**Background**

Data centres link servers and switches with short runs of multimode fibre. Their technicians need a pluggable SFP28 optical transceiver: a module that slides into the cage of a switch or network card, turns one electrical lane of 25.78 Gb/s into light and back, and can be swapped while the equipment runs. We make small precision hardware and assemble our own boards.

**Goals**

- 500,000 modules a year.
- 100 m reach over OM4 fibre.
- At most 1 W from 3.3 V, at 0 to 70 °C case temperature.
- Latches by itself and holds a 90 N pull on the fibres.
- Released from the front without tools, with at most 10 N from a finger. It must not be released while fibres are plugged in.
- Withstands 12.5 N of extraction pull and a 40 N push on the card edge.
- At most 25 g.
- Ports protected from dust in transit.

**Constraints**

- Cage to SFF-8432. The section inside it is 13.55 ±0.25 by 8.55 ±0.15 mm, apart from sprung contacts and latch.
- Measured from the rear tip, the stop face lies at 47.5 mm and the latching face at 45 ±0.2 mm. The cage's floor has a tab with a hole for the latch. When released, the latch must lie flush with the underside or inside it.
- Ahead of the cage: at most 14.0 mm wide, and at most 18 mm beyond the stop face in use or with ports closed.
- Electrical contact with the cage on all four sides, against radiation.
- Card edge to SFF-8419: 9.22 ±0.08 mm wide, 1.0 ±0.1 mm thick, with its end 3.2 mm from the rear tip and its underside 2.25 mm above the belly.
- Duplex LC ports to IEC 61754-20: axes 6.25 ±0.05 mm apart, 1.25 mm ferrules.
- Our moulding shop cannot fill walls under 1.0 mm in clear engineering plastics.

---

**What the pull and the push ask for**

Three loads matter: 90 N on the latch when someone tugs the fibres, 40 N on the card edge at insertion, and 12.5 N on the release handle. The latch load must run straight into the housing. About 1 W must leave through a housing only 8.55 mm high, and the module must touch its cage all round.

**A cast tray inside a thin sleeve**

A plastic housing would need a coating to shield and would hold the heat in. Machining suits neither 500,000 a year nor the small studs and shoulders. I choose a zinc die casting, nickel plated, open below. Solid zinc of this size would weigh about 39 g (13.1 × 8.0 × 56.4 mm at 6.6 g/cm³), so the 25 g limit asks for a hollow tray. Its roof is 0.75 mm thick and the ports' side walls are about 0.75 mm.

A cast lid could close the belly. At 0.8 mm it would leave 0.15 mm under the board's screw head and need its own fasteners. A folded sleeve of 0.2 mm half-hard 304 stainless leaves 0.75 mm. It slides on from the rear, meets two cast butts at 43 mm, and two side tabs snap into pockets. Its seam is laser welded along the belly.

The casting needs slides for the ports and each side, with draft in the tray. The port cores are polished and drafted by only 0.2°, so the ports grow from 4.65 to 4.75 mm. The axle holes and screw threads are finished after casting.

**A hook that a pull should not tip out**

A slide under the nose could wedge the hook in, but plugged fibres would not block it. I use a rocker worked by a bail that swings forward across the ports, so a plug stands in its way.

The height of the axle decides the latch. The hook lies behind it, so a pull below the axle's centre lifts the hook out. One millimetre of offset gives 90 N mm, against 4.6 N mm from the return spring. The axle therefore sits 0.15 mm below the belly, level with the cage floor, in two chins that also form the stop face.

The axle is a bought 1.2 × 12 mm stainless dowel, pressed into holes 0.01 mm smaller. Each end carries 45 N: 40 MPa in shear, and about 235 MPa in bending with the load 0.88 mm from the chin. The zinc rocker's arm is 1.1 mm thick. Where the spring's well leaves 4.9 mm of width, tension and bending add to about 100 MPa (90 N, 0.9 mm off centre).

**Turning 90 degrees into a millimetre**

The bail is 0.4 mm half-hard 304, pierced and folded. Each leg ends in a lobe centred 0.85 mm ahead of its stud. At 90° the lobes tip the rocker 11.8°. The hook, 4.8 mm from the axle, rises 0.99 mm, from 0.65 mm proud to 0.34 mm inside the belly. Radial play of 0.05 mm at stud and at axle costs about 0.17 mm, so it still ends inside.

Curved slots meet cast pins at both ends of travel. Conical bumps 0.25 mm high hold the bail upright: each leg rests on a cone, spread by 0.05 mm, and must spread to 0.15 mm to pass. A torsion spring of 0.4 mm wire, wound 35°, keeps the hook out with 4.6 / 4.8 ≈ 1 N.

**Light through two barrels**

Bare dies on the board would need a sealed housing, and this one is open to the host's connector. Bought metal cans seal the laser and the photodiode. Each is aligned under power within 0.1 mm of radial room in a PPSU barrel, then glued. The barrel combines ferrule bore, stop and aspheric lens, so one moulding sets their distances.

The LC sleeve is 2.92 mm outside and the bore 1.255 mm, a wall of 0.83 mm that our shop cannot fill. I mould sleeve and flange with stock and turn them to size.

The flange passes the fibre plug's push to the bulkhead. A die-cast retainer closes the necks in from below, but its screw seats it on the bulkhead itself. The necks have 0.05 mm of room endwise and 0.05 mm across, so the screw cannot pinch the bores.

**Board and heat**

The FR4 board is notched on two cast posts. A 40 N push puts 20 N on each, about 37 MPa at the root with the force 0.5 mm out. One M1.6 screw clamps the board. Bought chips drive the laser and amplify the received signal. The CAD model leaves out the controller, the small parts and the soft start that hot plugging needs.

A filled silicone pad, 1.5 mm thick and squeezed to 1.15 mm, joins both chips to a pedestal under the roof. At 3 W/m K over 9 mm², the 0.4 W driver loses about 17 K across it. The sleeve's top is sunk 0.15 mm to touch the roof and carry the heat on.

**Closing the gap to the cage**

Fingers cut in the 0.2 mm sleeve would be stiff. A separate collar of 0.05 mm spring 301 carries seven fingers above, four on each side and four below. Its band lies in a sunk seat, trapped by the sleeve. A 5.8 mm gap below clears the cage's latch tab.

**Order of assembly**

1. Solder and test the board; align and glue the cans in their barrels; solder their flex tails.
2. Lay the pad in the chassis, put glue in the necks' seats and lower board and optics into place. Drive the board's screw, then fit the retainer and its screw. Hold the bores on the pitch gauge until the glue sets.
3. Spread the collar into its seat.
4. Spring on the bail, swung open, one leg after the other.
5. Insert rocker and spring and press in the axle.
6. Slide on the sleeve. Calibrate, then add the polyester label and the TPE dust plug.

**Check against the brief**

- Volume: not shown. Every made piece has a process for quantity, but the stations to turn and align a million barrels a year must be worked out.
- Reach: to be tested. The source is an 850 nm, 25 Gb/s laser.
- Power: open until the controller is chosen. Chips, receiver and laser take about 0.82 W, leaving 0.18 W for the controller.
- Case temperature: to be tested.
- Latching by itself: met; the hook's ramp turns the rocker about 8° of its 13°, and the spring returns it.
- 90 N pull: to be tested. The axle stays below the 400 MPa or so at which cold-drawn stainless yields. Over its bore, though, the rocker is only 0.8 mm thick; alone that would bear about 205 MPa, near cast zinc's yield of 220 MPa, so the cheeks' share must be worked out. A pull only 0.05 mm below the axle's centre (4.5 N mm) cancels the return spring, and from there friction must hold the hook. The axle must move down until the cage's tab pulls above its centre.
- Finger force: to be tested. For 0.6 mm strip over 0.3 mm bumps I estimate 5 to 7 N, and about 10 N with dry faces. The 0.4 mm strip over 0.25 mm bumps spreads with about a fifth of the force ((0.4 / 0.6)³ × 0.15 / 0.2 = 0.22), so the finger needs less. That also weakens the click, which must be tested.
- No release with fibres in: met; they block the bail's tab at about 30°, and the hook is flush only at about 49°.
- 12.5 N extraction: met. Each stud bends at about 7 MPa (6.25 N at 0.3 mm), and the bail's crossbar at no more than about 600 MPa (12.5 N in the middle of 13.1 mm), which half-hard strip, yielding near 770 MPa, still bears.
- 40 N card push: met, 37 MPa at the posts against zinc's 220 MPa.
- Mass: met, 18 g of 25 g.
- Dust: met by the plug, which caps the barrels with 0.05 mm of room.
- Section: met over the sleeve, 13.55 × 8.55 mm, or 8.65 mm over the label. The casting's own top lies only 8.2 mm above the belly, 0.2 mm under the least height, as the closed sleeve must pass over the rear. There the sleeve's top runs on as a tongue to within 0.5 mm of the rear tip, and leaves the rest as lead-in. Missed ahead of the sleeve, where the fingers need room and the nose stays bare.
- Stop and latch faces: met, 47.5 and 45.0 mm; axle play moves the hook 0.05 mm.
- Released latch: met, narrowly once play is taken up (0.34 − 0.17 = 0.17 mm inside).
- Width ahead of the cage: met, 13.8 mm across studs and pins. The legs spread to the same width as they climb the bumps: 12.5 + 2 × (0.25 + 0.4) = 13.8 mm. Strip of 0.6 mm over 0.3 mm bumps would reach 14.3 mm.
- Projection: met, 15.3 mm with the dust plug and about 15 mm with the bail down.
- Contact on four sides: met; the fingers stand about 0.5 mm proud of the section on each. Radiation is to be tested, above all at the belly gap.
- Card edge: met, 9.2 × 1.0 mm, 3.2 mm from the rear tip and 2.25 mm above the belly.
- LC pitch: to be tested on cast parts. It is 6.25 mm as drawn, but with loose necks the play in the two seats alone (2 × 0.025 mm) could use up the ±0.05 mm, leaving nothing for the die. The necks are therefore glued into their seats while a gauge with two pins holds the bores 6.25 mm apart. The play then takes up 0.05 mm of the die's error, and the tolerance is left for 0.05 mm more. The bores leave 1.25 mm ferrules 0.005 mm.

Some weak spots remain. The sleeve's tabs are strained about 0.23% when they snap in, before any concentration at their roots; half-hard strip yields near 0.4%. Turning the barrels adds an operation, and their rear cups thin to 1.005 mm, barely above the moulding limit: they are 4.95 mm across, as 4.9 mm would leave only 0.98 mm. Where cup meets neck, 0.99 mm (40.15 − 39.16 mm) misses that limit; the cup must reach 0.02 mm further forward. The chip pin-outs must be matched to the chosen suppliers.

The nose still misses the section in the model that follows, and holds up its release. Can you accept a nose 7.4 mm high (from 0.8 to 8.2 mm above the belly) and 12.5 mm wide under the contact fingers?

design.py (build123d, millimetres) builds the pieces and their assembly, and ends with product, the parts list, where each made piece names the folder of its shop programs. Its other words: bodies: what moves as one, the first standing still; joins: how the copies of a body hold; joints: a tree, each at 0 in the pose drawn; after: joints that move first; holds_by: the pair that keeps a setting, or hand, or load; flexible: thin and springy; stops: copies that meet at the end of a range; followers: pushed along until they touch; springs: their two ends; order: each copy with the way it comes from, and how far; show: about six seconds of the product at work; stands: false if it is held, hung or bolted down; mounted: what a wall, door or bench holds; comes_out: pulls right out; bends: pressed aside as the other moves; part_of: the larger machine; in_place: wound, tied or threaded where it sits; yearly: how many are made in a year; spec: the ratings, loads, sizes and flows of such a product; turn: leaves its place by turning.

FILE: design.py
"""SFP28 optical transceiver. Lengths run from the rear tip, heights from the cover's belly."""
from math import cos, radians, sin, sqrt, tan

from build123d import *


# Faces that meet the cage: SFF-8432
WIDTH, HEIGHT, LENGTH = 13.55, 8.55, 56.4
STOP_X, CHIN_DROP = 47.5, 1.4
HOOK_X, HOOK_W, HOOK_H, HOOK_LAND, HOOK_TIP = 45.0, 2.6, 0.65, 0.4, 0.6
OPENING_X, OPENING_Z, LEAD_IN = 10.4, 5.25, 1.1  # room for the host's connector

# Ports: duplex LC, IEC 61754-20
PORT_Y, AXIS_Z = 6.25 / 2, 5.0
PORT, PORT_R, PORT_DRAFT, KEYWAY, THROAT = 4.65, 0.3, 0.2, 3.65, 2.7  # polished cores: 4.65 at the bottom, 4.75 at the mouth
FERRULE_X, FERRULE_D, SLEEVE_D, SLEEVE_L = 42.6, 1.255, 2.92, 4.0
SHOULDER_X, SHOULDER_Z = FERRULE_X + 10, AXIS_Z + 3.55

# Board: card edge to SFF-8419
BOARD_X, BOARD_END, BOARD_Z, BOARD_T, BOARD_W = 3.2, 34.5, 2.25, 1.0, 11.2
CARD_W, CARD_L, NOTCH_D, CLEAR_D = 9.2, 7.0, 1.6, 1.8
POST_X, SCREW_X, CHIP_X = 13.0, 22.0, 28.0
CHIP, CHIP_H = 3.0, 0.9
SCREW_D, SCREW_L, HEAD_D, HEAD_H = 1.6, 4.0, 3.2, 1.3
PAD_L, PAD_W, PAD_R, PAD_T, PAD_SQUEEZE = 3.2, 9.4, 0.5, 1.5, 0.35
BOARD_TOP = BOARD_Z + BOARD_T
PEDESTAL_Z = BOARD_TOP + CHIP_H + PAD_T - PAD_SQUEEZE

# Chassis
DRAFT, CORNER_R, EDGE_R = 2.2, 0.4, 0.2
BODY_W, BODY_R, TOP_Z, NOSE_W, NOSE_X = 13.1, 0.5, 8.2, 12.5, 43.0
CAP_L, CAP_POINT, CAP_R = 5.3, 0.3, 0.6
CAP_Z, CAP_ROOF_Z = TOP_Z, 7.35  # level with the body, so that the cover's sunk panel slides over the cap
TAPER_X, TAPER, GROOVE_W = 3.3, 4, 0.8
LEDGE_Z, RIDGE_X, RIDGE_Z, RIDGE_W, RIDGE_END, RAMP_END = 8.05, 49.3, 9.4, 0.7, 54.6, 55.7
MID_W, MID_END, EAR_X, EAR_L = 1.4, 53.6, 49.5, 1.1
NOSE_Z, ROOF_Z, TRAY_W, TRAY_END, WALL = 0.8, 7.45, 11.64, 39.4, 0.8
BULKHEAD_X, FLOOR_Z, BAY_W, WINDOW_END = 42.4, 2.0, 11.0, 47.0
CAP_WALL, WALL_X, WALL_GAP = 1.2, 10.25, 0.3
BOSS_D, POST_D, POST_H, SEAT_Y, SEAT_W, SEAT_END = 3.4, 1.4, 1.2, 5.3, 1.7, 14.6
CHIN_END, CHIN_W, SPINE_W = 52.1, 2.0, 4.0
BUTT_L, BUTT_Y, BUTT_Z = 1.2, 5.75, 0.55  # the cover's front stops
GAP = 0.05  # between faces that locate each other
PORT_DEPTH, PORT_FLOOR = LENGTH - BULKHEAD_X, AXIS_Z - PORT / 2
PORT_MOUTH = PORT + 2 * PORT_DEPTH * tan(radians(PORT_DRAFT))

# Cover and label
COVER_T, COVER_R, COVER_X = 0.2, 0.45, 5.7
PANEL_X, PANEL_L, PANEL_W, PANEL_R, PANEL_DEPTH = 22.7, 26.8, 9.8, 0.6, 0.15
TONGUE_X, TONGUE_W = 0.3, 12.0  # the top runs on over the chassis's rear cap
NICK_W, NICK_DEPTH = 7.8, 0.15  # where the strip is cut off
SKIRT_X, SKIRT_H, SEAM = 0.5, 6.7, 0.02  # the seam is laser welded
BELLY_X, LIP_X, LIP_L, LIP_W, LIP_RISE = 12.4, 12.1, 1.9, 11.0, 30
SNAP_X, SNAP_Z, SNAP_L, SNAP_W, SNAP_ANGLE, SNAP_SLOT, SNAP_POCKET = 12.5, 5.2, 7.0, 2.0, 3, 0.5, 0.45
LABEL_X, LABEL_L, LABEL_W, LABEL_R, LABEL_T = 24.7, 26.3, 11.2, 1.0, 0.1

# Shield collar
COLLAR_T, COLLAR_R, CORNER_RELIEF = 0.05, 0.6, 0.4
COLLAR_L, COLLAR_W, COLLAR_Z, COLLAR_GAP = 3.2, 12.9, 0.35, 5.8  # the gap leaves room for the cage's latch tab
BELLY_FINGERS = [(3.5, 1.2), (5.0, 1.2)]  # middle and width
FINGER_W, END_FINGER_W, FINGER_PITCH, FINGER_R = 1.55, 1.4, 1.92, 0.35
FINGER_ROOT, FINGER_L, FINGER_RISE, FINGER_TIP, FINGER_FALL = 0.25, 3.1, 15, 0.85, 30
TOP_FINGERS = 7
SIDE_FINGERS = 4

# Bail
BAIL_T, BAIL_R, BAIL_W, BAIL_Z = 0.4, 0.6, 13.5, 10.5
BAR_X, BAR_END, TAB_W, TAB_END, TAB_DROP = 51.2, 54.2, 2.8, 54.9, 1.9
BAR_REAR = [(51.15, 0), (51.05, 1.9), (50.9, 3.9)]  # waves, from the middle outward
BAR_FRONT = [(53.6, TAB_W / 2), (53.35, 3.2), (53.6, 4.6)]
LEG_X, LEG_R, HEEL_Z, NAPE_Z, BROW_Z, CHEEK_Z = 47.5, 1.2, 3.6, 7.4, 8.4, 5.2  # heights
PIVOT_X, PIVOT_Z, STUD_D, STUD_SPAN, PLAY, SWING = 54.0, 2.05, 1.4, 13.8, 0.1, 90  # the span is 0.2 less than SFF-8432 allows
LOBE_R = 1.55  # centred 0.85 ahead of the stud
PIN_R, PIN_ANGLE, PIN_D, PIN_SLACK = 3.2, 80, 1.4, 1.6  # stop pin, and its play in degrees
BUMP_X, BUMP_Z, BUMP_D, BUMP_H, BUMP_FLANK, DETENT_D = 48.9, 1.9, 1.45, 0.25, 40, 1.1  # a cone: the leg sits 0.05 up its flank and climbs to 0.15

# Rocker
AXLE_X, AXLE_Z, AXLE_D, AXLE_L, AXLE_GRIP = 49.8, -0.15, 1.2, 12.0, 0.01
ARM_X, ARM_Z, ARM_T, ARM_W = 43.2, 0.2, 1.1, 5.4
ROCKER_W, CHEEK_L, KEEL, TAIL_X, TAIL_END = 8.3, 1.4, 1.25, 53.2, 55.4  # CHEEK_L behind the axle, KEEL below it
WELL_W = 3.4  # for the spring
TAIL_GAP = 0.02  # at rest the rocker lies on the spine, just clear of the bail's lobes

# Return spring: 4.6 N mm as fitted, which holds the hook out with 1 N
WIRE_D, COIL_R, COIL_PITCH, COILS, SPRING_LEG, SPRING_LEAN, PRELOAD = 0.4, 0.9, 0.45, 5, 2.0, 25, 35
SPRING_WRAP = 360 * COILS + 180 - SPRING_LEAN
SPRING_L = COIL_PITCH * SPRING_WRAP / 360

# Optics
FLANGE_D, FLANGE_T, CUP_D, CUP_X, CUP_END = 4.2, 0.8, 4.95, 36.85, 40.15
LENS_X, LENS_R, LENS_CONIC, LENS_D = 38.85, 0.62, -1.4, 1.3  # asphere: images a die 0.6 above the header on the ferrule stop
MOUTH, RELIEF_D, RELIEF_L = 0.2, 0.45, 0.3  # the relief clears the fibre, and is smaller than the ferrule's end face
SLEEVE_LEAD, ROOT_R = 0.15, 0.2  # the sleeve's wall of 0.83 is too thin to mould, so its outside is turned
CAN_X, CAN_D, CAN_L, WINDOW_D, GLUE_GAP = 36.6, 2.7, 1.8, 1.2, 0.1  # a can is aligned within the gap, then glued
HEADER_D, HEADER_T, LEAD_D, LEAD_L, LEAD_CIRCLE = 3.3, 1.0, 0.3, 0.5, 1.43
LASER_LEADS, RECEIVER_LEADS = 4, 5  # pair, monitor and ground; pair, supply, signal strength and ground
FLEX_T, FLEX_W, FLEX_R, FLEX_X = 0.1, 3.6, 0.5, 32.5
RETAINER_X, RETAINER_W, RAIL_Z, CRADLE_W, CRADLE_Z = 38.8, 10.8, 1.2, 3.0, 4.2
CLAMP_X, CLAMP_Z, CUP_ROOM = 41.3, 1.6, CUP_D + 0.25  # the retainer's screw, and the face under its head
NECK_ROOM = SLEEVE_D + GAP  # between bulkhead and retainer: the screw's force passes the barrels by

# Dust plug
PLUG_X, PLUG_L, PLUG_W, PLUG_H = 57.1, 3.4, 13.4, 6.4  # height
GRIP_L, GRIP_W, GRIP_H, BEAD_L, BEAD_H = 2.3, 13.6, 8.6, 0.3, 0.12  # height
PRONG_W, PRONG_H, PRONG_DRAFT, RIB_W, RIB_H, RIB_L = 4.5, 5.05, 0.5, 2.7, 2.9, 5.0  # heights

SIDES = (-1, 1)
PORTS = [(s * PORT_Y, AXIS_Z) for s in SIDES]  # transmit, receive
BASE = (Align.CENTER, Align.CENTER, Align.MIN)


def level(z):
    return Plane.XY.offset(z)


def span(x0, x1, width, y=0, r=0, mode=Mode.ADD):
    """Sketches a rectangle from x0 to x1, or a pair of them at -y and y."""
    with Locations([((x0 + x1) / 2, v) for v in sorted({-y, y})]):
        RectangleRounded(x1 - x0, width, r, mode=mode) if r else Rectangle(x1 - x0, width, mode=mode)


def step(point, length, angle):
    return point[0] + length * cos(radians(angle)), point[1] + length * sin(radians(angle))


def bent(points, t, r):
    """Section of a sheet of thickness t and inside radius r, along its middle line."""
    with BuildSketch() as section:
        with BuildLine():
            FilletPolyline(*points, radius=r + t / 2)
        trace(line_width=t)
    return section.sketch


def saddle(d, depth, flare):
    """A half-round seat about the origin that opens downward."""
    mouth = d / 2 + depth * tan(radians(flare))
    with BuildSketch() as seat:
        Circle(d / 2)
        Polygon((-mouth, -depth), (mouth, -depth), (d / 2, 0), (-d / 2, 0), align=None)
    return seat.sketch


def chins():
    """Two lugs under the nose."""
    with BuildPart() as pair:
        with BuildSketch(level(FLOOR_Z)):
            span(STOP_X - GAP, CHIN_END, 2 * CHIN_W, NOSE_W / 2, CORNER_R)
        extrude(amount=-FLOOR_Z - CHIN_DROP, taper=1.5)
        Box(2 * LENGTH, NOSE_W, HEIGHT, mode=Mode.INTERSECT)
    return pair.part


def make_chassis():
    nose_side = Plane.XZ.offset(NOSE_W / 2)
    with BuildPart() as chassis:
        # Body, sunk seat for the collar, and nose
        collar_x = NOSE_X - COLLAR_L - GAP
        for x0, x1, width, z, r in (CAP_L, collar_x, BODY_W, COVER_T, BODY_R), (collar_x, NOSE_X, COLLAR_W, COLLAR_Z, COLLAR_R):
            with BuildSketch(Plane.YZ.offset(x0)), Locations((0, z)):
                RectangleRounded(width, TOP_Z - z, r, align=BASE[1:])
            extrude(amount=x1 - x0)
        with BuildSketch(Plane.YZ.offset(NOSE_X)) as nose:
            with Locations((0, NOSE_Z)):
                Rectangle(NOSE_W, TOP_Z - NOSE_Z, align=BASE[1:])
            fillet(nose.vertices().group_by(Axis.Y)[-1], CORNER_R)
        extrude(amount=LENGTH - NOSE_X)
        # Rear cap and its groove, over the opening for the host's connector
        with BuildPart() as cap:
            for x, width in (0, BODY_W - 2 * TAPER_X * tan(radians(TAPER))), (TAPER_X, BODY_W), (CAP_L, BODY_W):
                with BuildSketch(Plane.YZ.offset(x)):
                    RectangleRounded(width, CAP_Z, CAP_R, align=BASE[1:])
            loft(ruled=True)
            chamfer(cap.edges().group_by(Axis.X)[-1], EDGE_R)
            with BuildSketch():
                Polygon((0, 0), (CAP_POINT, -BODY_W / 2), (CAP_L, -BODY_W), (CAP_L, BODY_W), (CAP_POINT, BODY_W / 2), align=None)
            extrude(amount=CAP_Z, mode=Mode.INTERSECT)
        with BuildSketch(level(CAP_Z)):
            span(CAP_L, CAP_L + GROOVE_W, WIDTH)
        extrude(amount=-EDGE_R, mode=Mode.SUBTRACT)
        with BuildSketch(Plane.XZ):
            Polygon((0, 0), (BELLY_X, 0), (BELLY_X, COVER_T), (OPENING_X, COVER_T + LEAD_IN),
                    (WALL_X, OPENING_Z), (0, OPENING_Z), align=None)
        extrude(amount=WIDTH, both=True, mode=Mode.SUBTRACT)
        # Tray, and a rear wall that stops just above the board
        for x0, x1, z, roof, width in (CAP_WALL, WALL_X, OPENING_Z, CAP_ROOF_Z, BAY_W), (OPENING_X + WALL, TRAY_END, COVER_T, ROOF_Z, TRAY_W):
            with BuildPart(mode=Mode.SUBTRACT) as pocket:
                with BuildSketch(level(z)):
                    span(x0, x1, width)
                extrude(amount=roof - z, taper=DRAFT)
                fillet(pocket.edges().group_by(Axis.Z)[-1], CORNER_R)
        with BuildSketch(level(COVER_T)):
            span(CAP_L, POST_X, TRAY_W)
        extrude(amount=BOARD_TOP + WALL_GAP - COVER_T, taper=DRAFT, mode=Mode.SUBTRACT)
        # Board seats, screw boss, locating posts and heat pedestal
        with BuildSketch(level(BOARD_TOP)):
            span(OPENING_X + WALL_GAP, SEAT_END, SEAT_W, SEAT_Y, CORNER_R)
            with Locations((SCREW_X, 0)):
                Circle(BOSS_D / 2)
        extrude(amount=ROOF_Z - BOARD_TOP, taper=-DRAFT)
        with BuildSketch(level(BOARD_TOP)), Locations([(POST_X, s * BOARD_W / 2) for s in SIDES]):
            Circle(POST_D / 2)
        extrude(amount=-POST_H, taper=DRAFT)
        with BuildSketch(level(PEDESTAL_Z)), Locations((CHIP_X, 0)):
            Rectangle(PAD_L, TRAY_W)
        extrude(amount=ROOF_Z - PEDESTAL_Z, taper=-DRAFT)
        with Locations((SCREW_X, 0, TOP_Z), (CLAMP_X, 0, TOP_Z)):
            Hole(SCREW_D / 2)
        # The bulkhead fills the barrels' grooves; room for their cups behind it
        with BuildSketch(Plane.YZ.offset(BULKHEAD_X)), Locations(PORTS):
            add(saddle(NECK_ROOM, AXIS_Z, DRAFT))
        extrude(amount=CUP_END - BULKHEAD_X, mode=Mode.SUBTRACT)
        with BuildSketch(Plane.YZ.offset(CUP_END + GAP)), Locations(PORTS):
            add(saddle(CUP_ROOM, AXIS_Z, 1))
        extrude(amount=CUP_X - WALL_GAP - CUP_END, mode=Mode.SUBTRACT)
        # Bays for rocker and retainer, and the window that lets the barrels in
        for x0, x1, z in ((RETAINER_X, LENGTH + 1, FLOOR_Z), (RETAINER_X, WINDOW_END, PORT_FLOOR),
                          (BULKHEAD_X - EDGE_R / 2, WINDOW_END, PORT_FLOOR + PORT_R)):
            with BuildSketch(level(COVER_T)):
                span(x0, x1, BAY_W)
            extrude(amount=z - COVER_T, taper=DRAFT, mode=Mode.SUBTRACT)
        # Chins that stop on the cage and carry the axle; a spine that takes the spring's leg and stops the rocker
        add(chins())
        with BuildSketch(Plane.XZ), Locations((AXLE_X, AXLE_Z)):
            Circle((AXLE_D - AXLE_GRIP) / 2)
        extrude(amount=WIDTH, both=True, mode=Mode.SUBTRACT)
        with BuildSketch(level(FLOOR_Z)):
            span(AXLE_X + COIL_R + WIRE_D / 2, TAIL_END, SPINE_W)
        extrude(amount=ARM_Z + ARM_T - FLOOR_Z, taper=DRAFT)
        # Pockets for the cover's snap tabs
        with BuildSketch(level(SNAP_Z)), Locations((SNAP_X - GAP, BODY_W / 2)):
            Polygon((0, 0), (0, -SNAP_POCKET), (SNAP_L, 0), align=None)
            mirror(about=Plane.XZ)
        extrude(amount=SNAP_W / 2 + EDGE_R, both=True, mode=Mode.SUBTRACT)
        # Ledges, ridges and ears on the nose
        with BuildSketch(level(LEDGE_Z)):
            span(RIDGE_X, LENGTH, NOSE_W - 2 * RIDGE_W)
        extrude(amount=1, mode=Mode.SUBTRACT)
        with BuildPart():
            with BuildSketch(nose_side):
                Polygon((RIDGE_X, TOP_Z - CORNER_R), (RAMP_END, TOP_Z - CORNER_R), (RAMP_END, TOP_Z),
                        (RIDGE_END, RIDGE_Z), (EAR_X, RIDGE_Z), align=None)
            extrude(amount=-RIDGE_W)
            with BuildSketch(level(TOP_Z)), Locations((EAR_X + EAR_L / 2, (EAR_L - BAIL_W) / 2)):
                RectangleRounded(EAR_L, EAR_L, CORNER_R)
            extrude(amount=RIDGE_Z - TOP_Z, taper=DRAFT)
            # Bail stud, stop pin, detent bump and the butt for the cover's front edge
            with BuildSketch(nose_side):
                with Locations((PIVOT_X, PIVOT_Z)):
                    Circle(STUD_D / 2)
                with Locations(step((PIVOT_X, PIVOT_Z), PIN_R, PIN_ANGLE)):
                    Circle(PIN_D / 2)
            extrude(amount=(STUD_SPAN - NOSE_W) / 2)
            with BuildSketch(nose_side), Locations((BUMP_X, BUMP_Z)):
                Circle(BUMP_D / 2)
            extrude(amount=BUMP_H, taper=90 - BUMP_FLANK)
            with BuildSketch(Plane.YZ.offset(NOSE_X)) as butt:
                Polygon((-BUTT_Y, GAP), (-BUTT_Y, NOSE_Z), (-NOSE_W / 2, NOSE_Z), (-NOSE_W / 2, BUTT_Z),
                        (GAP - WIDTH / 2, BUTT_Z), (GAP - WIDTH / 2, GAP), align=None)
                fillet(butt.vertices().group_by(Axis.X)[0].sort_by(Axis.Y)[0], COVER_R)
            extrude(amount=BUTT_L)
            mirror(about=Plane.XZ)
        with BuildSketch(Plane.XZ):
            Polygon((RIDGE_X, LEDGE_Z), (MID_END, LEDGE_Z), (MID_END - 0.1, RIDGE_Z), (EAR_X, RIDGE_Z), align=None)
        extrude(amount=MID_W / 2, both=True)
        # LC latch shoulders, square where they catch; keyways and ports
        with BuildSketch(level(LEDGE_Z)) as shoulders:
            span(SHOULDER_X, MID_END, 2 * PORT_Y - THROAT)
            span(SHOULDER_X, RIDGE_END, 2 * RIDGE_W, PORT_Y + THROAT / 2 + RIDGE_W)
            fillet(shoulders.vertices().filter_by_position(Axis.X, MID_END - GAP, LENGTH), EDGE_R)
        extrude(amount=RIDGE_Z - LEDGE_Z, taper=1)
        with BuildSketch(level(SHOULDER_Z)):
            span(NOSE_X, LENGTH + 1, KEYWAY, PORT_Y)
        extrude(amount=AXIS_Z - SHOULDER_Z, taper=DRAFT, mode=Mode.SUBTRACT)
        for flare, depth, taper in (0, PORT_DEPTH, PORT_DRAFT), (EDGE_R, CORNER_R, 45):
            with BuildSketch(Plane.YZ.offset(LENGTH)), Locations(PORTS):
                RectangleRounded(PORT_MOUTH + 2 * flare, PORT_MOUTH + 2 * flare, PORT_R + flare)
            extrude(amount=-depth, taper=taper, mode=Mode.SUBTRACT)
        with BuildSketch(level(AXIS_Z + PORT / 2 - PORT_R)):
            span(MID_END, LENGTH, 2 * PORT_Y)
        extrude(amount=PORT, mode=Mode.SUBTRACT)
    return chassis.part


def make_cover():
    skirt_z, side = (HEIGHT - SKIRT_H) / 2, (WIDTH - COVER_T) / 2
    with BuildPart() as cover:
        with BuildSketch(Plane.YZ.offset(COVER_X)), Locations((0, HEIGHT / 2)):
            RectangleRounded(WIDTH, HEIGHT, COVER_R + COVER_T)
            RectangleRounded(WIDTH - 2 * COVER_T, HEIGHT - 2 * COVER_T, COVER_R, mode=Mode.SUBTRACT)
        extrude(amount=NOSE_X - COVER_X)
        with BuildSketch(level(HEIGHT)):
            span(TONGUE_X, COVER_X, TONGUE_W)
        extrude(amount=-COVER_T)
        with BuildSketch(level(HEIGHT)):
            span(0, TONGUE_X + NICK_DEPTH, NICK_W, r=NICK_DEPTH)
        extrude(amount=-COVER_T, mode=Mode.SUBTRACT)
        # Lead-in for the cage's mouth: the sides ramp down to the belly, whose edge is turned in
        with BuildSketch(Plane.XZ):
            Polygon((0, 0), (BELLY_X, 0), (BELLY_X, COVER_T), (OPENING_X, skirt_z), (0, skirt_z), align=None)
        extrude(amount=WIDTH, both=True, mode=Mode.SUBTRACT)
        with BuildSketch(Plane.XZ):
            root = LIP_X, COVER_T / 2
            add(bent([(BELLY_X, root[1]), root, step(root, -LIP_L, -LIP_RISE)], COVER_T, COVER_R))
        extrude(amount=LIP_W / 2, both=True)
        Box(2 * LENGTH, SEAM, HEIGHT, mode=Mode.SUBTRACT)
        # Sunk label panel
        for z, mode in (HEIGHT - COVER_T, Mode.ADD), (HEIGHT, Mode.SUBTRACT):
            with BuildSketch(level(z)), Locations((PANEL_X, 0)):
                RectangleRounded(PANEL_L + 2 * PANEL_DEPTH, PANEL_W + 2 * PANEL_DEPTH, PANEL_R + PANEL_DEPTH)
            extrude(amount=-PANEL_DEPTH, taper=45, mode=mode)
        # Skirts beside the card edge, and snap tabs in their windows
        knee, root = (TAPER_X, side), (SNAP_X + SNAP_L, side)
        with BuildSketch(Plane.XZ), Locations((0, SNAP_Z)):
            span(SNAP_X - SNAP_SLOT, root[0] + SNAP_SLOT, SNAP_W + 2 * SNAP_SLOT)
        extrude(amount=WIDTH, both=True, mode=Mode.SUBTRACT)
        with BuildPart() as half:
            with BuildSketch(level(HEIGHT / 2)):
                add(bent([(COVER_X, side), knee, step(knee, SKIRT_X - TAPER_X, TAPER)], COVER_T, COVER_R))
            extrude(amount=SKIRT_H / 2, both=True)
            chamfer(half.edges().group_by(Axis.Z)[0].sort_by(Axis.X)[0], LEAD_IN)
            with BuildSketch(level(SNAP_Z)):
                add(bent([(root[0] + SNAP_SLOT, side), root, step(root, -SNAP_L, SNAP_ANGLE)], COVER_T, COVER_R))
            extrude(amount=SNAP_W / 2, both=True)
            mirror(about=Plane.XZ)
    return cover.part

def finger_row(count):
    """Middle and width of each finger on one face; those at the ends are narrower."""
    row = [((i - (count - 1) / 2) * FINGER_PITCH, FINGER_W) for i in range(count)]
    end = row[-1][0] - (FINGER_W - END_FINGER_W) / 2
    return [(-end, END_FINGER_W), *row[1:-1], (end, END_FINGER_W)]


def finger(width):
    root = FINGER_ROOT, COLLAR_T / 2
    crest = step(root, FINGER_L, FINGER_RISE)
    with BuildPart() as leaf:
        with BuildSketch(Plane.XZ):
            add(bent([(0, root[1]), root, crest, step(crest, FINGER_TIP, -FINGER_FALL)], COLLAR_T, CORNER_R))
        extrude(amount=width / 2, both=True)
        fillet(leaf.faces().sort_by(Axis.X)[-1].edges().sort_by(SortBy.LENGTH)[:2], FINGER_R)
    return leaf.part

def make_collar():
    """Origin: the middle of the band's front edge."""
    half_w, half_h = COLLAR_W / 2, (TOP_Z - COLLAR_Z) / 2
    rows = [(0, half_h, finger_row(TOP_FINGERS)), (180, half_h, [(s * y, width) for s in SIDES for y, width in BELLY_FINGERS]),
            *[(90 * s, half_w, finger_row(SIDE_FINGERS)) for s in SIDES]]
    with BuildPart() as collar:
        with BuildSketch(Plane.YZ):
            RectangleRounded(2 * (half_w + COLLAR_T), 2 * (half_h + COLLAR_T), COLLAR_R + COLLAR_T)
            RectangleRounded(2 * half_w, 2 * half_h, COLLAR_R, mode=Mode.SUBTRACT)
            with Locations((0, -half_h)):
                Rectangle(COLLAR_GAP, 1, mode=Mode.SUBTRACT)
        extrude(amount=-COLLAR_L)
        add([Rot(turn, 0, 0) * Pos(0, y, z) * finger(width) for turn, z, row in rows for y, width in row])
        # Reliefs free the end fingers from the band's corners
        with BuildSketch(Plane.YZ), GridLocations(2 * half_w, 2 * half_h, 2, 2):
            Rectangle(2 * COLLAR_R + COLLAR_T, 2 * COLLAR_R + COLLAR_T)
        extrude(amount=CORNER_RELIEF, mode=Mode.SUBTRACT)
    return collar.part


def bail_leg():
    """A leg up to its bend, seen from the side, about the stud."""
    top, bottom = BAIL_Z - BAIL_R - BAIL_T, PIVOT_Z - LOBE_R
    with BuildSketch() as leg:
        with Locations((-PIVOT_X, -PIVOT_Z)):
            Polygon((BAR_X, top), (BAR_X, NAPE_Z), (LEG_X, HEEL_Z), (LEG_X, bottom), (LENGTH, bottom),
                    (LENGTH, CHEEK_Z), (BAR_END, BROW_Z), (BAR_END, top), align=None)
        corners = leg.vertices().sort_by(Axis.Y)[:-2].sort_by_distance((0, 0))
        fillet(corners[1:], LEG_R)
        fillet(leg.vertices().sort_by_distance(corners[0])[0], LOBE_R)
        Circle((STUD_D + PLAY) / 2, mode=Mode.SUBTRACT)
        with BuildLine(mode=Mode.PRIVATE):
            arc = CenterArc((0, 0), PIN_R, PIN_ANGLE + PIN_SLACK, SWING - 2 * PIN_SLACK)
        SlotArc(arc, PIN_D + 2 * PLAY, mode=Mode.SUBTRACT)
        with Locations((BUMP_X - PIVOT_X, BUMP_Z - PIVOT_Z)):
            Circle(DETENT_D / 2, mode=Mode.SUBTRACT)
    return leg.sketch


def bail_bar():
    """The wavy crossbar between its bends, seen from above, about the stud."""
    edge, root = BAIL_W / 2 - BAIL_R - BAIL_T, TAB_END - BAIL_R - BAIL_T
    with BuildSketch(Pos(-PIVOT_X, 0)) as bar:
        with BuildLine():
            Spline(*BAR_REAR, (BAR_X, edge), tangents=[(0, 1), (0, 1)])
            Line((BAR_X, edge), (BAR_END, edge))
            Spline(*BAR_FRONT, (BAR_END, edge), tangents=[(-1, 2), (0, 1)])
            Polyline(BAR_FRONT[0], (root, TAB_W / 2), (root, 0), BAR_REAR[0])
        make_face()
        mirror(about=Plane.XZ)
    return bar.sketch


def make_bail():
    """Origin: on the studs' axis."""
    top, outer = BAIL_Z - PIVOT_Z, BAIL_R + BAIL_T
    with BuildSketch() as bend:
        Circle(outer)
        Circle(BAIL_R, mode=Mode.SUBTRACT)
        Rectangle(outer, outer, align=Align.MIN, mode=Mode.INTERSECT)
    with BuildPart() as bail:
        with BuildSketch(Plane.XZ.offset(-BAIL_W / 2)):
            add(bail_leg())
        extrude(amount=BAIL_T)
        with BuildSketch(Plane.YZ.offset(BAR_X - PIVOT_X)), Locations((BAIL_W / 2 - outer, top - outer)):
            add(bend.sketch)
        extrude(amount=BAR_END - BAR_X)
        mirror(about=Plane.XZ)
        with BuildSketch(level(top)):
            add(bail_bar())
        extrude(amount=-BAIL_T)
        # Finger tab
        with BuildSketch(Plane.XZ), Locations((TAB_END - PIVOT_X - outer, top - outer)):
            add(bend.sketch)
            with Locations((outer, 0)):
                Rectangle(BAIL_T, TAB_DROP - outer, align=Align.MAX)
        extrude(amount=TAB_W / 2, both=True)
    return bail.part


def make_rocker():
    """Origin: on the axle."""
    tip, hook, tail, end = (x - AXLE_X for x in (ARM_X, HOOK_X, TAIL_X, TAIL_END))
    under, point = ARM_Z - AXLE_Z, -HOOK_H - AXLE_Z
    with BuildPart() as rocker:
        # Triangular hook with its ramp
        with BuildSketch(level(under)):
            Polygon((tip, -HOOK_TIP / 2), (hook - HOOK_LAND / 2, -HOOK_W / 2), (hook, -HOOK_W / 2), (hook, HOOK_W / 2),
                    (hook - HOOK_LAND / 2, HOOK_W / 2), (tip, HOOK_TIP / 2), align=None)
        extrude(amount=point - under)
        with BuildSketch(Plane.XZ):
            Polygon((tip, under), (tip, point), (hook - HOOK_LAND, point), align=None)
        extrude(amount=HOOK_W, both=True, mode=Mode.SUBTRACT)
        # Arm, cheeks and the tail that the bail presses
        with BuildSketch(level(under)):
            span(tip, 0, ARM_W)
            span(STOP_X - AXLE_X, end, ROCKER_W)
        extrude(amount=ARM_T, taper=DRAFT)
        with BuildSketch(Plane.XZ), Locations((tip, under + ARM_T)):
            Polygon((0, 0), (0, -CORNER_R), (hook - tip, 0), align=None)
        extrude(amount=ARM_W, both=True, mode=Mode.SUBTRACT)
        with BuildSketch(level(under)):
            span(-CHEEK_L, end, (ROCKER_W - ARM_W) / 2, (ROCKER_W + ARM_W) / 4)
            span(tail, end, ROCKER_W)
        extrude(amount=-under - KEEL)
        with BuildSketch(level(-KEEL)):
            span(tail, end, BAIL_W, r=EDGE_R)
        extrude(amount=PIVOT_Z - LOBE_R - TAIL_GAP - AXLE_Z + KEEL)
        # Bore for the axle, and a well whose sloping wall takes the spring's leg
        with BuildSketch(Plane.XZ):
            Circle((AXLE_D + PLAY) / 2)
        extrude(amount=ROCKER_W, both=True, mode=Mode.SUBTRACT)
        with BuildSketch(Plane.XZ):
            seat = step((0, 0), COIL_R + WIRE_D / 2, 180 + SPRING_LEAN)
            top = step(seat, 2 * SPRING_LEG, 90 + SPRING_LEAN)
            Polygon(seat, (CHEEK_L, seat[1]), (CHEEK_L, top[1]), top, align=None)
        extrude(amount=WELL_W / 2, both=True, mode=Mode.SUBTRACT)
    return rocker.part


def make_spring():
    """A torsion spring along z, drawn as fitted: free, its legs stand PRELOAD degrees further apart."""
    with BuildPart() as spring:
        with BuildLine():
            coil = Helix(COIL_PITCH, SPRING_L, COIL_R)
        with BuildSketch(Plane(coil @ 0, z_dir=coil % 0)):
            Circle(WIRE_D / 2)
        sweep(is_frenet=True)
        extrude(spring.faces().filter_by(GeomType.PLANE), SPRING_LEG)
    return spring.part


def make_axle():
    with BuildPart() as pin:
        Cylinder(AXLE_D / 2, AXLE_L, align=BASE)
        chamfer(pin.edges().filter_by(GeomType.CIRCLE), AXLE_D / 10)
    return pin.part


def make_barrel():
    """Origin: the ferrule stop; z points out of the port."""
    back, cup, flange = (x - FERRULE_X for x in (CUP_X, CUP_END, BULKHEAD_X))
    bore, sleeve, socket = FERRULE_D / 2, SLEEVE_D / 2, CAN_D / 2 + GLUE_GAP
    radii = [LENS_D / 2 * i / 8 for i in range(9)]
    lens = [(r, LENS_X - FERRULE_X + r**2 / (LENS_R + sqrt(LENS_R**2 - (1 + LENS_CONIC) * r**2))) for r in radii]
    with BuildPart() as barrel:
        with BuildSketch(Plane.XZ) as profile:
            with BuildLine():
                Spline(*lens)
                Polyline(lens[-1], (socket, lens[-1][1]), (socket + 0.02, back), (CUP_D / 2, back), (CUP_D / 2, cup),
                         (sleeve, cup), (sleeve, flange), (FLANGE_D / 2, flange), (FLANGE_D / 2, flange + FLANGE_T),
                         (sleeve, flange + FLANGE_T), (sleeve, SLEEVE_L), (bore + MOUTH, SLEEVE_L), (bore, SLEEVE_L - MOUTH),
                         (bore, 0), (RELIEF_D / 2, 0), (RELIEF_D / 2, -RELIEF_L), (0, -RELIEF_L), lens[0])
            make_face()
            fillet(profile.vertices().sort_by_distance((sleeve, flange + FLANGE_T))[0], ROOT_R)
            chamfer(profile.vertices().sort_by_distance((sleeve, SLEEVE_L))[0], SLEEVE_LEAD)
        revolve(axis=Axis.Z)
    return barrel.part


def make_can(leads):
    """TO-33 can; origin: the header's front face."""
    with BuildPart() as can:
        Cylinder(CAN_D / 2, CAN_L, align=BASE)
        with Locations((0, 0, CAN_L)):
            Hole(WINDOW_D / 2, 0.1)
        with Locations((0, 0, -HEADER_T)):
            Cylinder(HEADER_D / 2, HEADER_T, align=BASE)
        with Locations((0, 0, -HEADER_T - LEAD_L)), PolarLocations(LEAD_CIRCLE / 2, leads):
            Cylinder(LEAD_D / 2, LEAD_L, align=BASE)
    return can.part


def make_flex(leads):
    """Origin: the middle of the header's rear face."""
    x, z = -FLEX_T / 2, BOARD_TOP + FLEX_T / 2 - AXIS_Z
    with BuildPart() as flex:
        with BuildSketch(Plane.XZ):
            add(bent([(x, HEADER_D / 2), (x, z), (FLEX_X - CAN_X + HEADER_T, z)], FLEX_T, FLEX_R))
        extrude(amount=FLEX_W / 2, both=True)
        with BuildSketch(Plane.YZ), PolarLocations(LEAD_CIRCLE / 2, leads, -90):
            Circle(LEAD_D / 2)
        extrude(amount=-FLEX_T, mode=Mode.SUBTRACT)
    return flex.part


def make_retainer():
    """A cap that its screw seats on the bulkhead. It shuts the barrels' necks in, and floors the ports beside the rocker."""
    with BuildPart() as retainer:
        with BuildSketch(level(RAIL_Z)):
            span(RETAINER_X, WINDOW_END - EDGE_R, RETAINER_W)
            span(NOSE_X, WINDOW_END, COLLAR_GAP, mode=Mode.SUBTRACT)
        extrude(amount=PORT_FLOOR - RAIL_Z, taper=DRAFT)
        # Underneath it backs the collar's ends, and between them the cover's belly
        for width, z in (RETAINER_W, COLLAR_Z), (COLLAR_GAP - EDGE_R, COVER_T):
            with BuildSketch(level(RAIL_Z)):
                span(RETAINER_X, NOSE_X, width)
            extrude(amount=z - RAIL_Z, taper=DRAFT)
        # Cradles for the necks, and room for the cups
        with BuildSketch(level(PORT_FLOOR)):
            span(CUP_END + GAP, BULKHEAD_X, CRADLE_W, PORT_Y)
        extrude(amount=CRADLE_Z - PORT_FLOOR, taper=DRAFT)
        for d, x in (NECK_ROOM, BULKHEAD_X), (CUP_ROOM, CUP_END + GAP):
            with BuildSketch(Plane.YZ.offset(x)), Locations(PORTS):
                Circle(d / 2)
            extrude(amount=CUP_X - x, mode=Mode.SUBTRACT)
        # Screw hole, and a recess for the head that is open to the front
        with BuildSketch(level(CLAMP_Z)), Locations((NOSE_X, 0)):
            SlotCenterToCenter(2 * (NOSE_X - CLAMP_X), HEAD_D + EDGE_R)
        extrude(amount=-CLAMP_Z, taper=-DRAFT, mode=Mode.SUBTRACT)
        with Locations((CLAMP_X, 0, PORT_FLOOR)):
            Hole(CLEAR_D / 2)
    return retainer.part


def make_board():
    """The bare board, without the bevel that its card edge gets"""
    with BuildPart() as board:
        with BuildSketch() as outline:
            span(BOARD_X, BOARD_END, CARD_W)
            span(BOARD_X + CARD_L, BOARD_END, BOARD_W)
            fillet(outline.vertices().group_by(Axis.X)[1].sort_by(Axis.Y)[1:3], 0.5)
            chamfer(outline.vertices().group_by(Axis.X)[0], 0.3)
            with Locations([(POST_X, s * BOARD_W / 2) for s in SIDES]):
                Circle(NOTCH_D / 2, mode=Mode.SUBTRACT)
            with Locations((SCREW_X, 0)):
                Circle(CLEAR_D / 2, mode=Mode.SUBTRACT)
        extrude(amount=BOARD_T)
    return board.part


def make_chip():
    with BuildPart() as chip:
        Box(CHIP, CHIP, CHIP_H, align=BASE)
    return chip.part


def make_screw():
    with BuildPart() as screw:
        Cylinder(HEAD_D / 2, HEAD_H, align=BASE)
        fillet(screw.edges().sort_by(Axis.Z)[-1], 0.7)
        with Locations((0, 0, -SCREW_L)):
            Cylinder(SCREW_D / 2, SCREW_L, align=BASE)
        with BuildSketch(level(HEAD_H)), PolarLocations(0, 2, angular_range=180):
            Rectangle(SCREW_D, 0.4)
        extrude(amount=-0.75, mode=Mode.SUBTRACT)
    return screw.part


def make_thermal_pad():
    """Drawn free: the chips squeeze it by PAD_SQUEEZE."""
    with BuildPart() as pad:
        with BuildSketch():
            RectangleRounded(PAD_L, PAD_W, PAD_R)
        extrude(amount=PAD_T)
    return pad.part


def make_label():
    """Flat, although it is rubbed down into the sunk panel"""
    with BuildPart() as label:
        with BuildSketch():
            RectangleRounded(LABEL_L, LABEL_W, LABEL_R)
        extrude(amount=LABEL_T)
    return label.part


def make_dust_plug():
    """Origin: between the roots of the prongs."""
    reach = PLUG_X - BULKHEAD_X - FLANGE_T
    ports = [(s * PORT_Y, 0) for s in SIDES]
    with BuildPart() as plug:
        with BuildSketch(Plane.YZ.offset(PLUG_L)):
            RectangleRounded(GRIP_W, GRIP_H, CORNER_R + EDGE_R)
        extrude(amount=GRIP_L, taper=1)
        fillet(plug.edges().group_by(Axis.X)[-1], CORNER_R)
        # Bead along the parting
        with BuildSketch(Plane.YZ.offset(PLUG_L)):
            RectangleRounded(GRIP_W + 2 * BEAD_H, GRIP_H + 2 * BEAD_H, CORNER_R + EDGE_R + BEAD_H)
        extrude(amount=BEAD_L, taper=30)
        with BuildSketch(Plane.YZ.offset(PLUG_L)):
            RectangleRounded(PLUG_W, PLUG_H, CORNER_R)
        extrude(amount=-PLUG_L, taper=1)
        # Prongs, squeezed between the ports' floors and ledges
        with BuildSketch(Plane.YZ), Locations(ports):
            RectangleRounded(PRONG_W, PRONG_H, PORT_R)
        extrude(amount=-reach, taper=PRONG_DRAFT)
        with BuildSketch(Plane.YZ), Locations(ports):
            RectangleRounded(RIB_W, RIB_H, EDGE_R, align=BASE[1:])
        extrude(amount=-RIB_L, taper=1)
        # Sockets that cap the barrels
        with BuildSketch(Plane.YZ.offset(-reach)), Locations(ports):
            Circle(SLEEVE_D / 2 + 0.05)
        extrude(amount=SLEEVE_L, taper=PRONG_DRAFT, mode=Mode.SUBTRACT)
    return plug.part


def at(x=0, y=0, z=0):
    """A place in the product."""
    return [x, y, z + CHIN_DROP]


if __name__ == "__main__":
    barrel, chip, screw = make_barrel(), make_chip(), make_screw()
    assembly = Compound(children=[
        Location(at()) * make_chassis(),  # Chassis-1
        Location(at()) * make_cover(),  # Cover-1
        Location(at(NOSE_X, 0, HEIGHT / 2)) * make_collar(),  # Shield collar-1
        Location(at(PIVOT_X, 0, PIVOT_Z)) * make_bail(),  # Bail-1
        Location(at(AXLE_X, 0, AXLE_Z)) * make_rocker(),  # Latch rocker-1
        Location(at(AXLE_X, -SPRING_L / 2, AXLE_Z), (-90, 0, 0)) * make_spring(),  # Return spring-1
        Location(at(AXLE_X, AXLE_L / 2, AXLE_Z), (90, 0, 0)) * make_axle(),  # Axle-1
        Location(at(0, 0, BOARD_Z)) * make_board(),  # Circuit board-1
        Location(at(SCREW_X, 0, BOARD_Z), (180, 0, 0)) * screw,  # Screw-1
        Location(at(CLAMP_X, 0, CLAMP_Z), (180, 0, 0)) * screw,  # Screw-2
        Location(at(CHIP_X, -PORT_Y, BOARD_TOP)) * chip,  # Driver chip-1
        Location(at(CHIP_X, PORT_Y, BOARD_TOP)) * chip,  # Amplifier chip-1
        Location(at(CHIP_X, 0, PEDESTAL_Z - PAD_T)) * make_thermal_pad(),  # Thermal pad-1
        *[Location(at(FERRULE_X, s * PORT_Y, AXIS_Z), (0, 90, 0)) * barrel for s in SIDES],  # Lens barrel
        Location(at(CAN_X, -PORT_Y, AXIS_Z), (0, 90, 0)) * make_can(LASER_LEADS),  # Laser can-1
        Location(at(CAN_X, PORT_Y, AXIS_Z), (0, 90, 0)) * make_can(RECEIVER_LEADS),  # Receiver can-1
        Location(at(CAN_X - HEADER_T, -PORT_Y, AXIS_Z)) * make_flex(LASER_LEADS),  # Laser flex-1
        Location(at(CAN_X - HEADER_T, PORT_Y, AXIS_Z)) * make_flex(RECEIVER_LEADS),  # Receiver flex-1
        Location(at()) * make_retainer(),  # Optics retainer-1
        Location(at(LABEL_X, 0, HEIGHT)) * make_label(),  # Label-1
        Location(at(PLUG_X, 0, AXIS_Z)) * make_dust_plug(),  # Dust plug-1
    ])

LASER = "850 nm VCSEL 25 Gb/s 2 V 7 mA with monitor diode, TO-33 can on a flex tail"
RECEIVER = "PIN photodiode with preamplifier 25 Gb/s 3.3 V 0.1 W, TO-33 can on a flex tail"
UP, DOWN, FRONT, REAR = [0, 0, 1], [0, 0, -1], [1, 0, 0], [-1, 0, 0]
PLUG_OUT = 22
TIP_X, TIP_Z = step(step((AXLE_X, AXLE_Z), COIL_R, 180 + SPRING_LEAN), SPRING_LEG, 90 + SPRING_LEAN)  # the spring's leg on the rocker

product = {
    "name": "SFP28 optical transceiver",
    "yearly": 500000,
    "pieces": {
        "Chassis": {"folder": "chassis", "material": "zinc", "finish": "nickel"},  # nickel over copper
        "Cover": {"folder": "cover", "material": "stainless steel 304", "finish": "stainless steel", "flexible": True},
        "Shield collar": {"folder": "collar", "material": "stainless spring steel 301", "finish": "stainless steel", "flexible": True},
        "Bail": {"folder": "bail", "material": "stainless steel 304", "finish": "stainless steel", "flexible": True},
        "Latch rocker": {"folder": "rocker", "material": "zinc", "finish": "nickel"},
        "Return spring": {"folder": "spring", "material": "stainless spring steel 301", "finish": "stainless steel", "flexible": True},
        "Circuit board": {"folder": "board", "material": "FR4", "finish": "green plastic"},  # low-loss laminate
        "Thermal pad": {"folder": "thermal_pad", "material": "silicone", "finish": "grey rubber"},  # ceramic-filled, 3 W/m K
        "Lens barrel": {"folder": "barrel", "material": "PPSU", "finish": "clear"},
        "Optics retainer": {"folder": "retainer", "material": "zinc", "finish": "nickel"},
        "Label": {"folder": "label", "material": "PET", "finish": "white plastic"},
        "Dust plug": {"folder": "dust_plug", "material": "TPE", "finish": "black rubber"},
        "Screw": {"bought": "ISO7045 M1.6x4"},
        "Axle": {"bought": "ISO2338 1.2x12", "finish": "stainless steel"},
        "Driver chip": {"bought": "laser driver with retimer 25 Gb/s 3.3 V 0.4 W, QFN-16", "finish": "black plastic", "grams": 0.03},
        "Amplifier chip": {"bought": "limiting amplifier with retimer 25 Gb/s 3.3 V 0.3 W, QFN-16", "finish": "black plastic", "grams": 0.03},
        "Laser can": {"bought": LASER, "finish": "gold", "grams": 0.1},
        "Laser flex": {"bought": LASER, "finish": "#b8691c plastic", "grams": 0.01},
        "Receiver can": {"bought": RECEIVER, "finish": "gold", "grams": 0.1},
        "Receiver flex": {"bought": RECEIVER, "finish": "#b8691c plastic", "grams": 0.01},
    },
    "bodies": {"module": ["Chassis-1"], "bail": ["Bail-1"], "rocker": ["Latch rocker-1"], "plug": ["Dust plug-1"]},
    "joins": [
        ["Cover-1", "Chassis-1", "snap"], ["Label-1", "Cover-1", "glue"],
        ["Thermal pad-1", "Chassis-1", "glue"],  # held by its own tack and the squeeze
        ["Screw-1", "Chassis-1", "glue"], ["Screw-2", "Chassis-1", "glue"],  # thread-locking compound
        ["Axle-1", "Chassis-1", "press"],
        ["Laser can-1", "Lens barrel-1", "glue"], ["Receiver can-1", "Lens barrel-2", "glue"],
        ["Lens barrel-1", "Chassis-1", "glue"], ["Lens barrel-2", "Chassis-1", "glue"],  # at the necks, set on the pitch gauge
        *[[part, "Circuit board-1", "solder"] for part in ("Driver chip-1", "Amplifier chip-1", "Laser flex-1", "Receiver flex-1")],
    ],
    "joints": [
        {"name": "plug", "type": "slide", "on": "module", "moves": "plug", "at": at(PLUG_X, 0, AXIS_Z), "axis": FRONT,
         "range": [0, PLUG_OUT], "comes_out": True, "holds_by": ["Dust plug-1", "Chassis-1"]},
        {"name": "bail", "type": "hinge", "on": "module", "moves": "bail", "at": at(PIVOT_X, 0, PIVOT_Z), "axis": [0, 1, 0],
         "range": [0, SWING], "after": {"plug": PLUG_OUT}, "holds_by": ["Bail-1", "Chassis-1"]},  # bumps click 0.15 deep into the legs
        {"name": "rocker", "type": "hinge", "on": "module", "moves": "rocker", "at": at(AXLE_X, 0, AXLE_Z), "axis": [0, 1, 0],
         "range": [0, 13]},
    ],
    "stops": [
        {"joint": "plug", "at": 0, "between": ["Dust plug-1", "Lens barrel-1"]},
        *[{"joint": "bail", "at": end, "between": ["Bail-1", "Chassis-1"]} for end in (0, SWING)],
        {"joint": "rocker", "at": 0, "between": ["Latch rocker-1", "Chassis-1"]},
    ],
    "followers": [{"joint": "rocker", "between": ["Latch rocker-1", "Bail-1"], "toward": -1}],

    "springs": [{"copy": "Return spring-1", "from": ["module", at(AXLE_X + COIL_R, -SPRING_L / 2, AXLE_Z + SPRING_LEG)],
                 "to": ["rocker", at(TIP_X, SPRING_L / 2, TIP_Z)]}],
    "bends": [["Bail-1", "Chassis-1"]],  # over the detent bumps

    "order": [
        {"put": ["Chassis-1"]},
        {"put": ["Thermal pad-1"], "from": DOWN, "travel": 12},
        {"group": "transmitter", "steps": [{"put": ["Laser can-1", "Laser flex-1"]}, {"put": ["Lens barrel-1"], "from": FRONT, "travel": 6}]},
        {"group": "receiver", "steps": [{"put": ["Receiver can-1", "Receiver flex-1"]}, {"put": ["Lens barrel-2"], "from": FRONT, "travel": 6}]},
        {"group": "engine", "steps": [
            {"put": ["Circuit board-1"]},
            {"put": ["Driver chip-1", "Amplifier chip-1"], "from": UP, "travel": 6},
            {"put": ["@transmitter"], "from": UP, "travel": 8},
            {"put": ["@receiver"], "from": UP, "travel": 8}]},
        {"put": ["@engine"], "from": DOWN, "travel": 12},
        {"put": ["Screw-1"], "from": DOWN, "travel": 10},
        {"put": ["Optics retainer-1"], "from": DOWN, "travel": 10},
        {"put": ["Screw-2"], "from": DOWN, "travel": 10},
        {"put": ["Shield collar-1"], "in_place": "opened"},  # the split band is spread over the body, and springs shut in its seat
        # The bail goes on swung open, one leg after the other, so that studs and pins spread only the legs' far ends
        {"put": ["Bail-1"], "turn": {"at": at(PIVOT_X, 0, PIVOT_Z), "axis": [0, 1, 0], "angle": SWING}, "from": FRONT, "travel": 12},
        {"group": "latch", "steps": [{"put": ["Latch rocker-1"]}, {"put": ["Return spring-1"], "from": UP, "travel": 6}]},
        {"put": ["@latch"], "from": DOWN, "travel": 6},
        {"put": ["Axle-1"], "from": [0, -1, 0], "travel": 14},
        {"put": ["Cover-1"], "from": REAR, "travel": 50},
        {"put": ["Label-1"], "from": UP, "travel": 5},
        {"put": ["Dust plug-1"], "from": FRONT, "travel": PLUG_OUT},
    ],
    "show": [
        {"move": {"plug": PLUG_OUT}, "seconds": 1.3},
        {"move": {"bail": SWING}, "seconds": 1.8},
        {"move": {"bail": 0}, "seconds": 1.6},
        {"move": {"plug": 0}, "seconds": 1.3},
    ],
    "stands": False,
    "part_of": "network switch",
    "mounted": ["Chassis-1", "Cover-1"],  # they slide in the host's cage, which holds them by the rocker's hook
    "spec": {
        "size": [62.8, 14.55, 11.9], "grams": 18, "volts": 3.3, "watts": 1,
        "work": [{"drive": "bail", "by": "finger", "out": "rocker", "travel": 12}],
        "loads": [{"on": "Latch rocker-1", "newtons": 90, "way": REAR, "at": at(HOOK_X, 0, AXLE_Z)},
                  {"on": "Circuit board-1", "newtons": 40, "way": FRONT, "at": at(BOARD_X, 0, BOARD_Z + BOARD_T / 2)},
                  {"joint": "bail", "newtons": 12.5}],  # rated: pull on the latch, insertion, extraction
    },
}
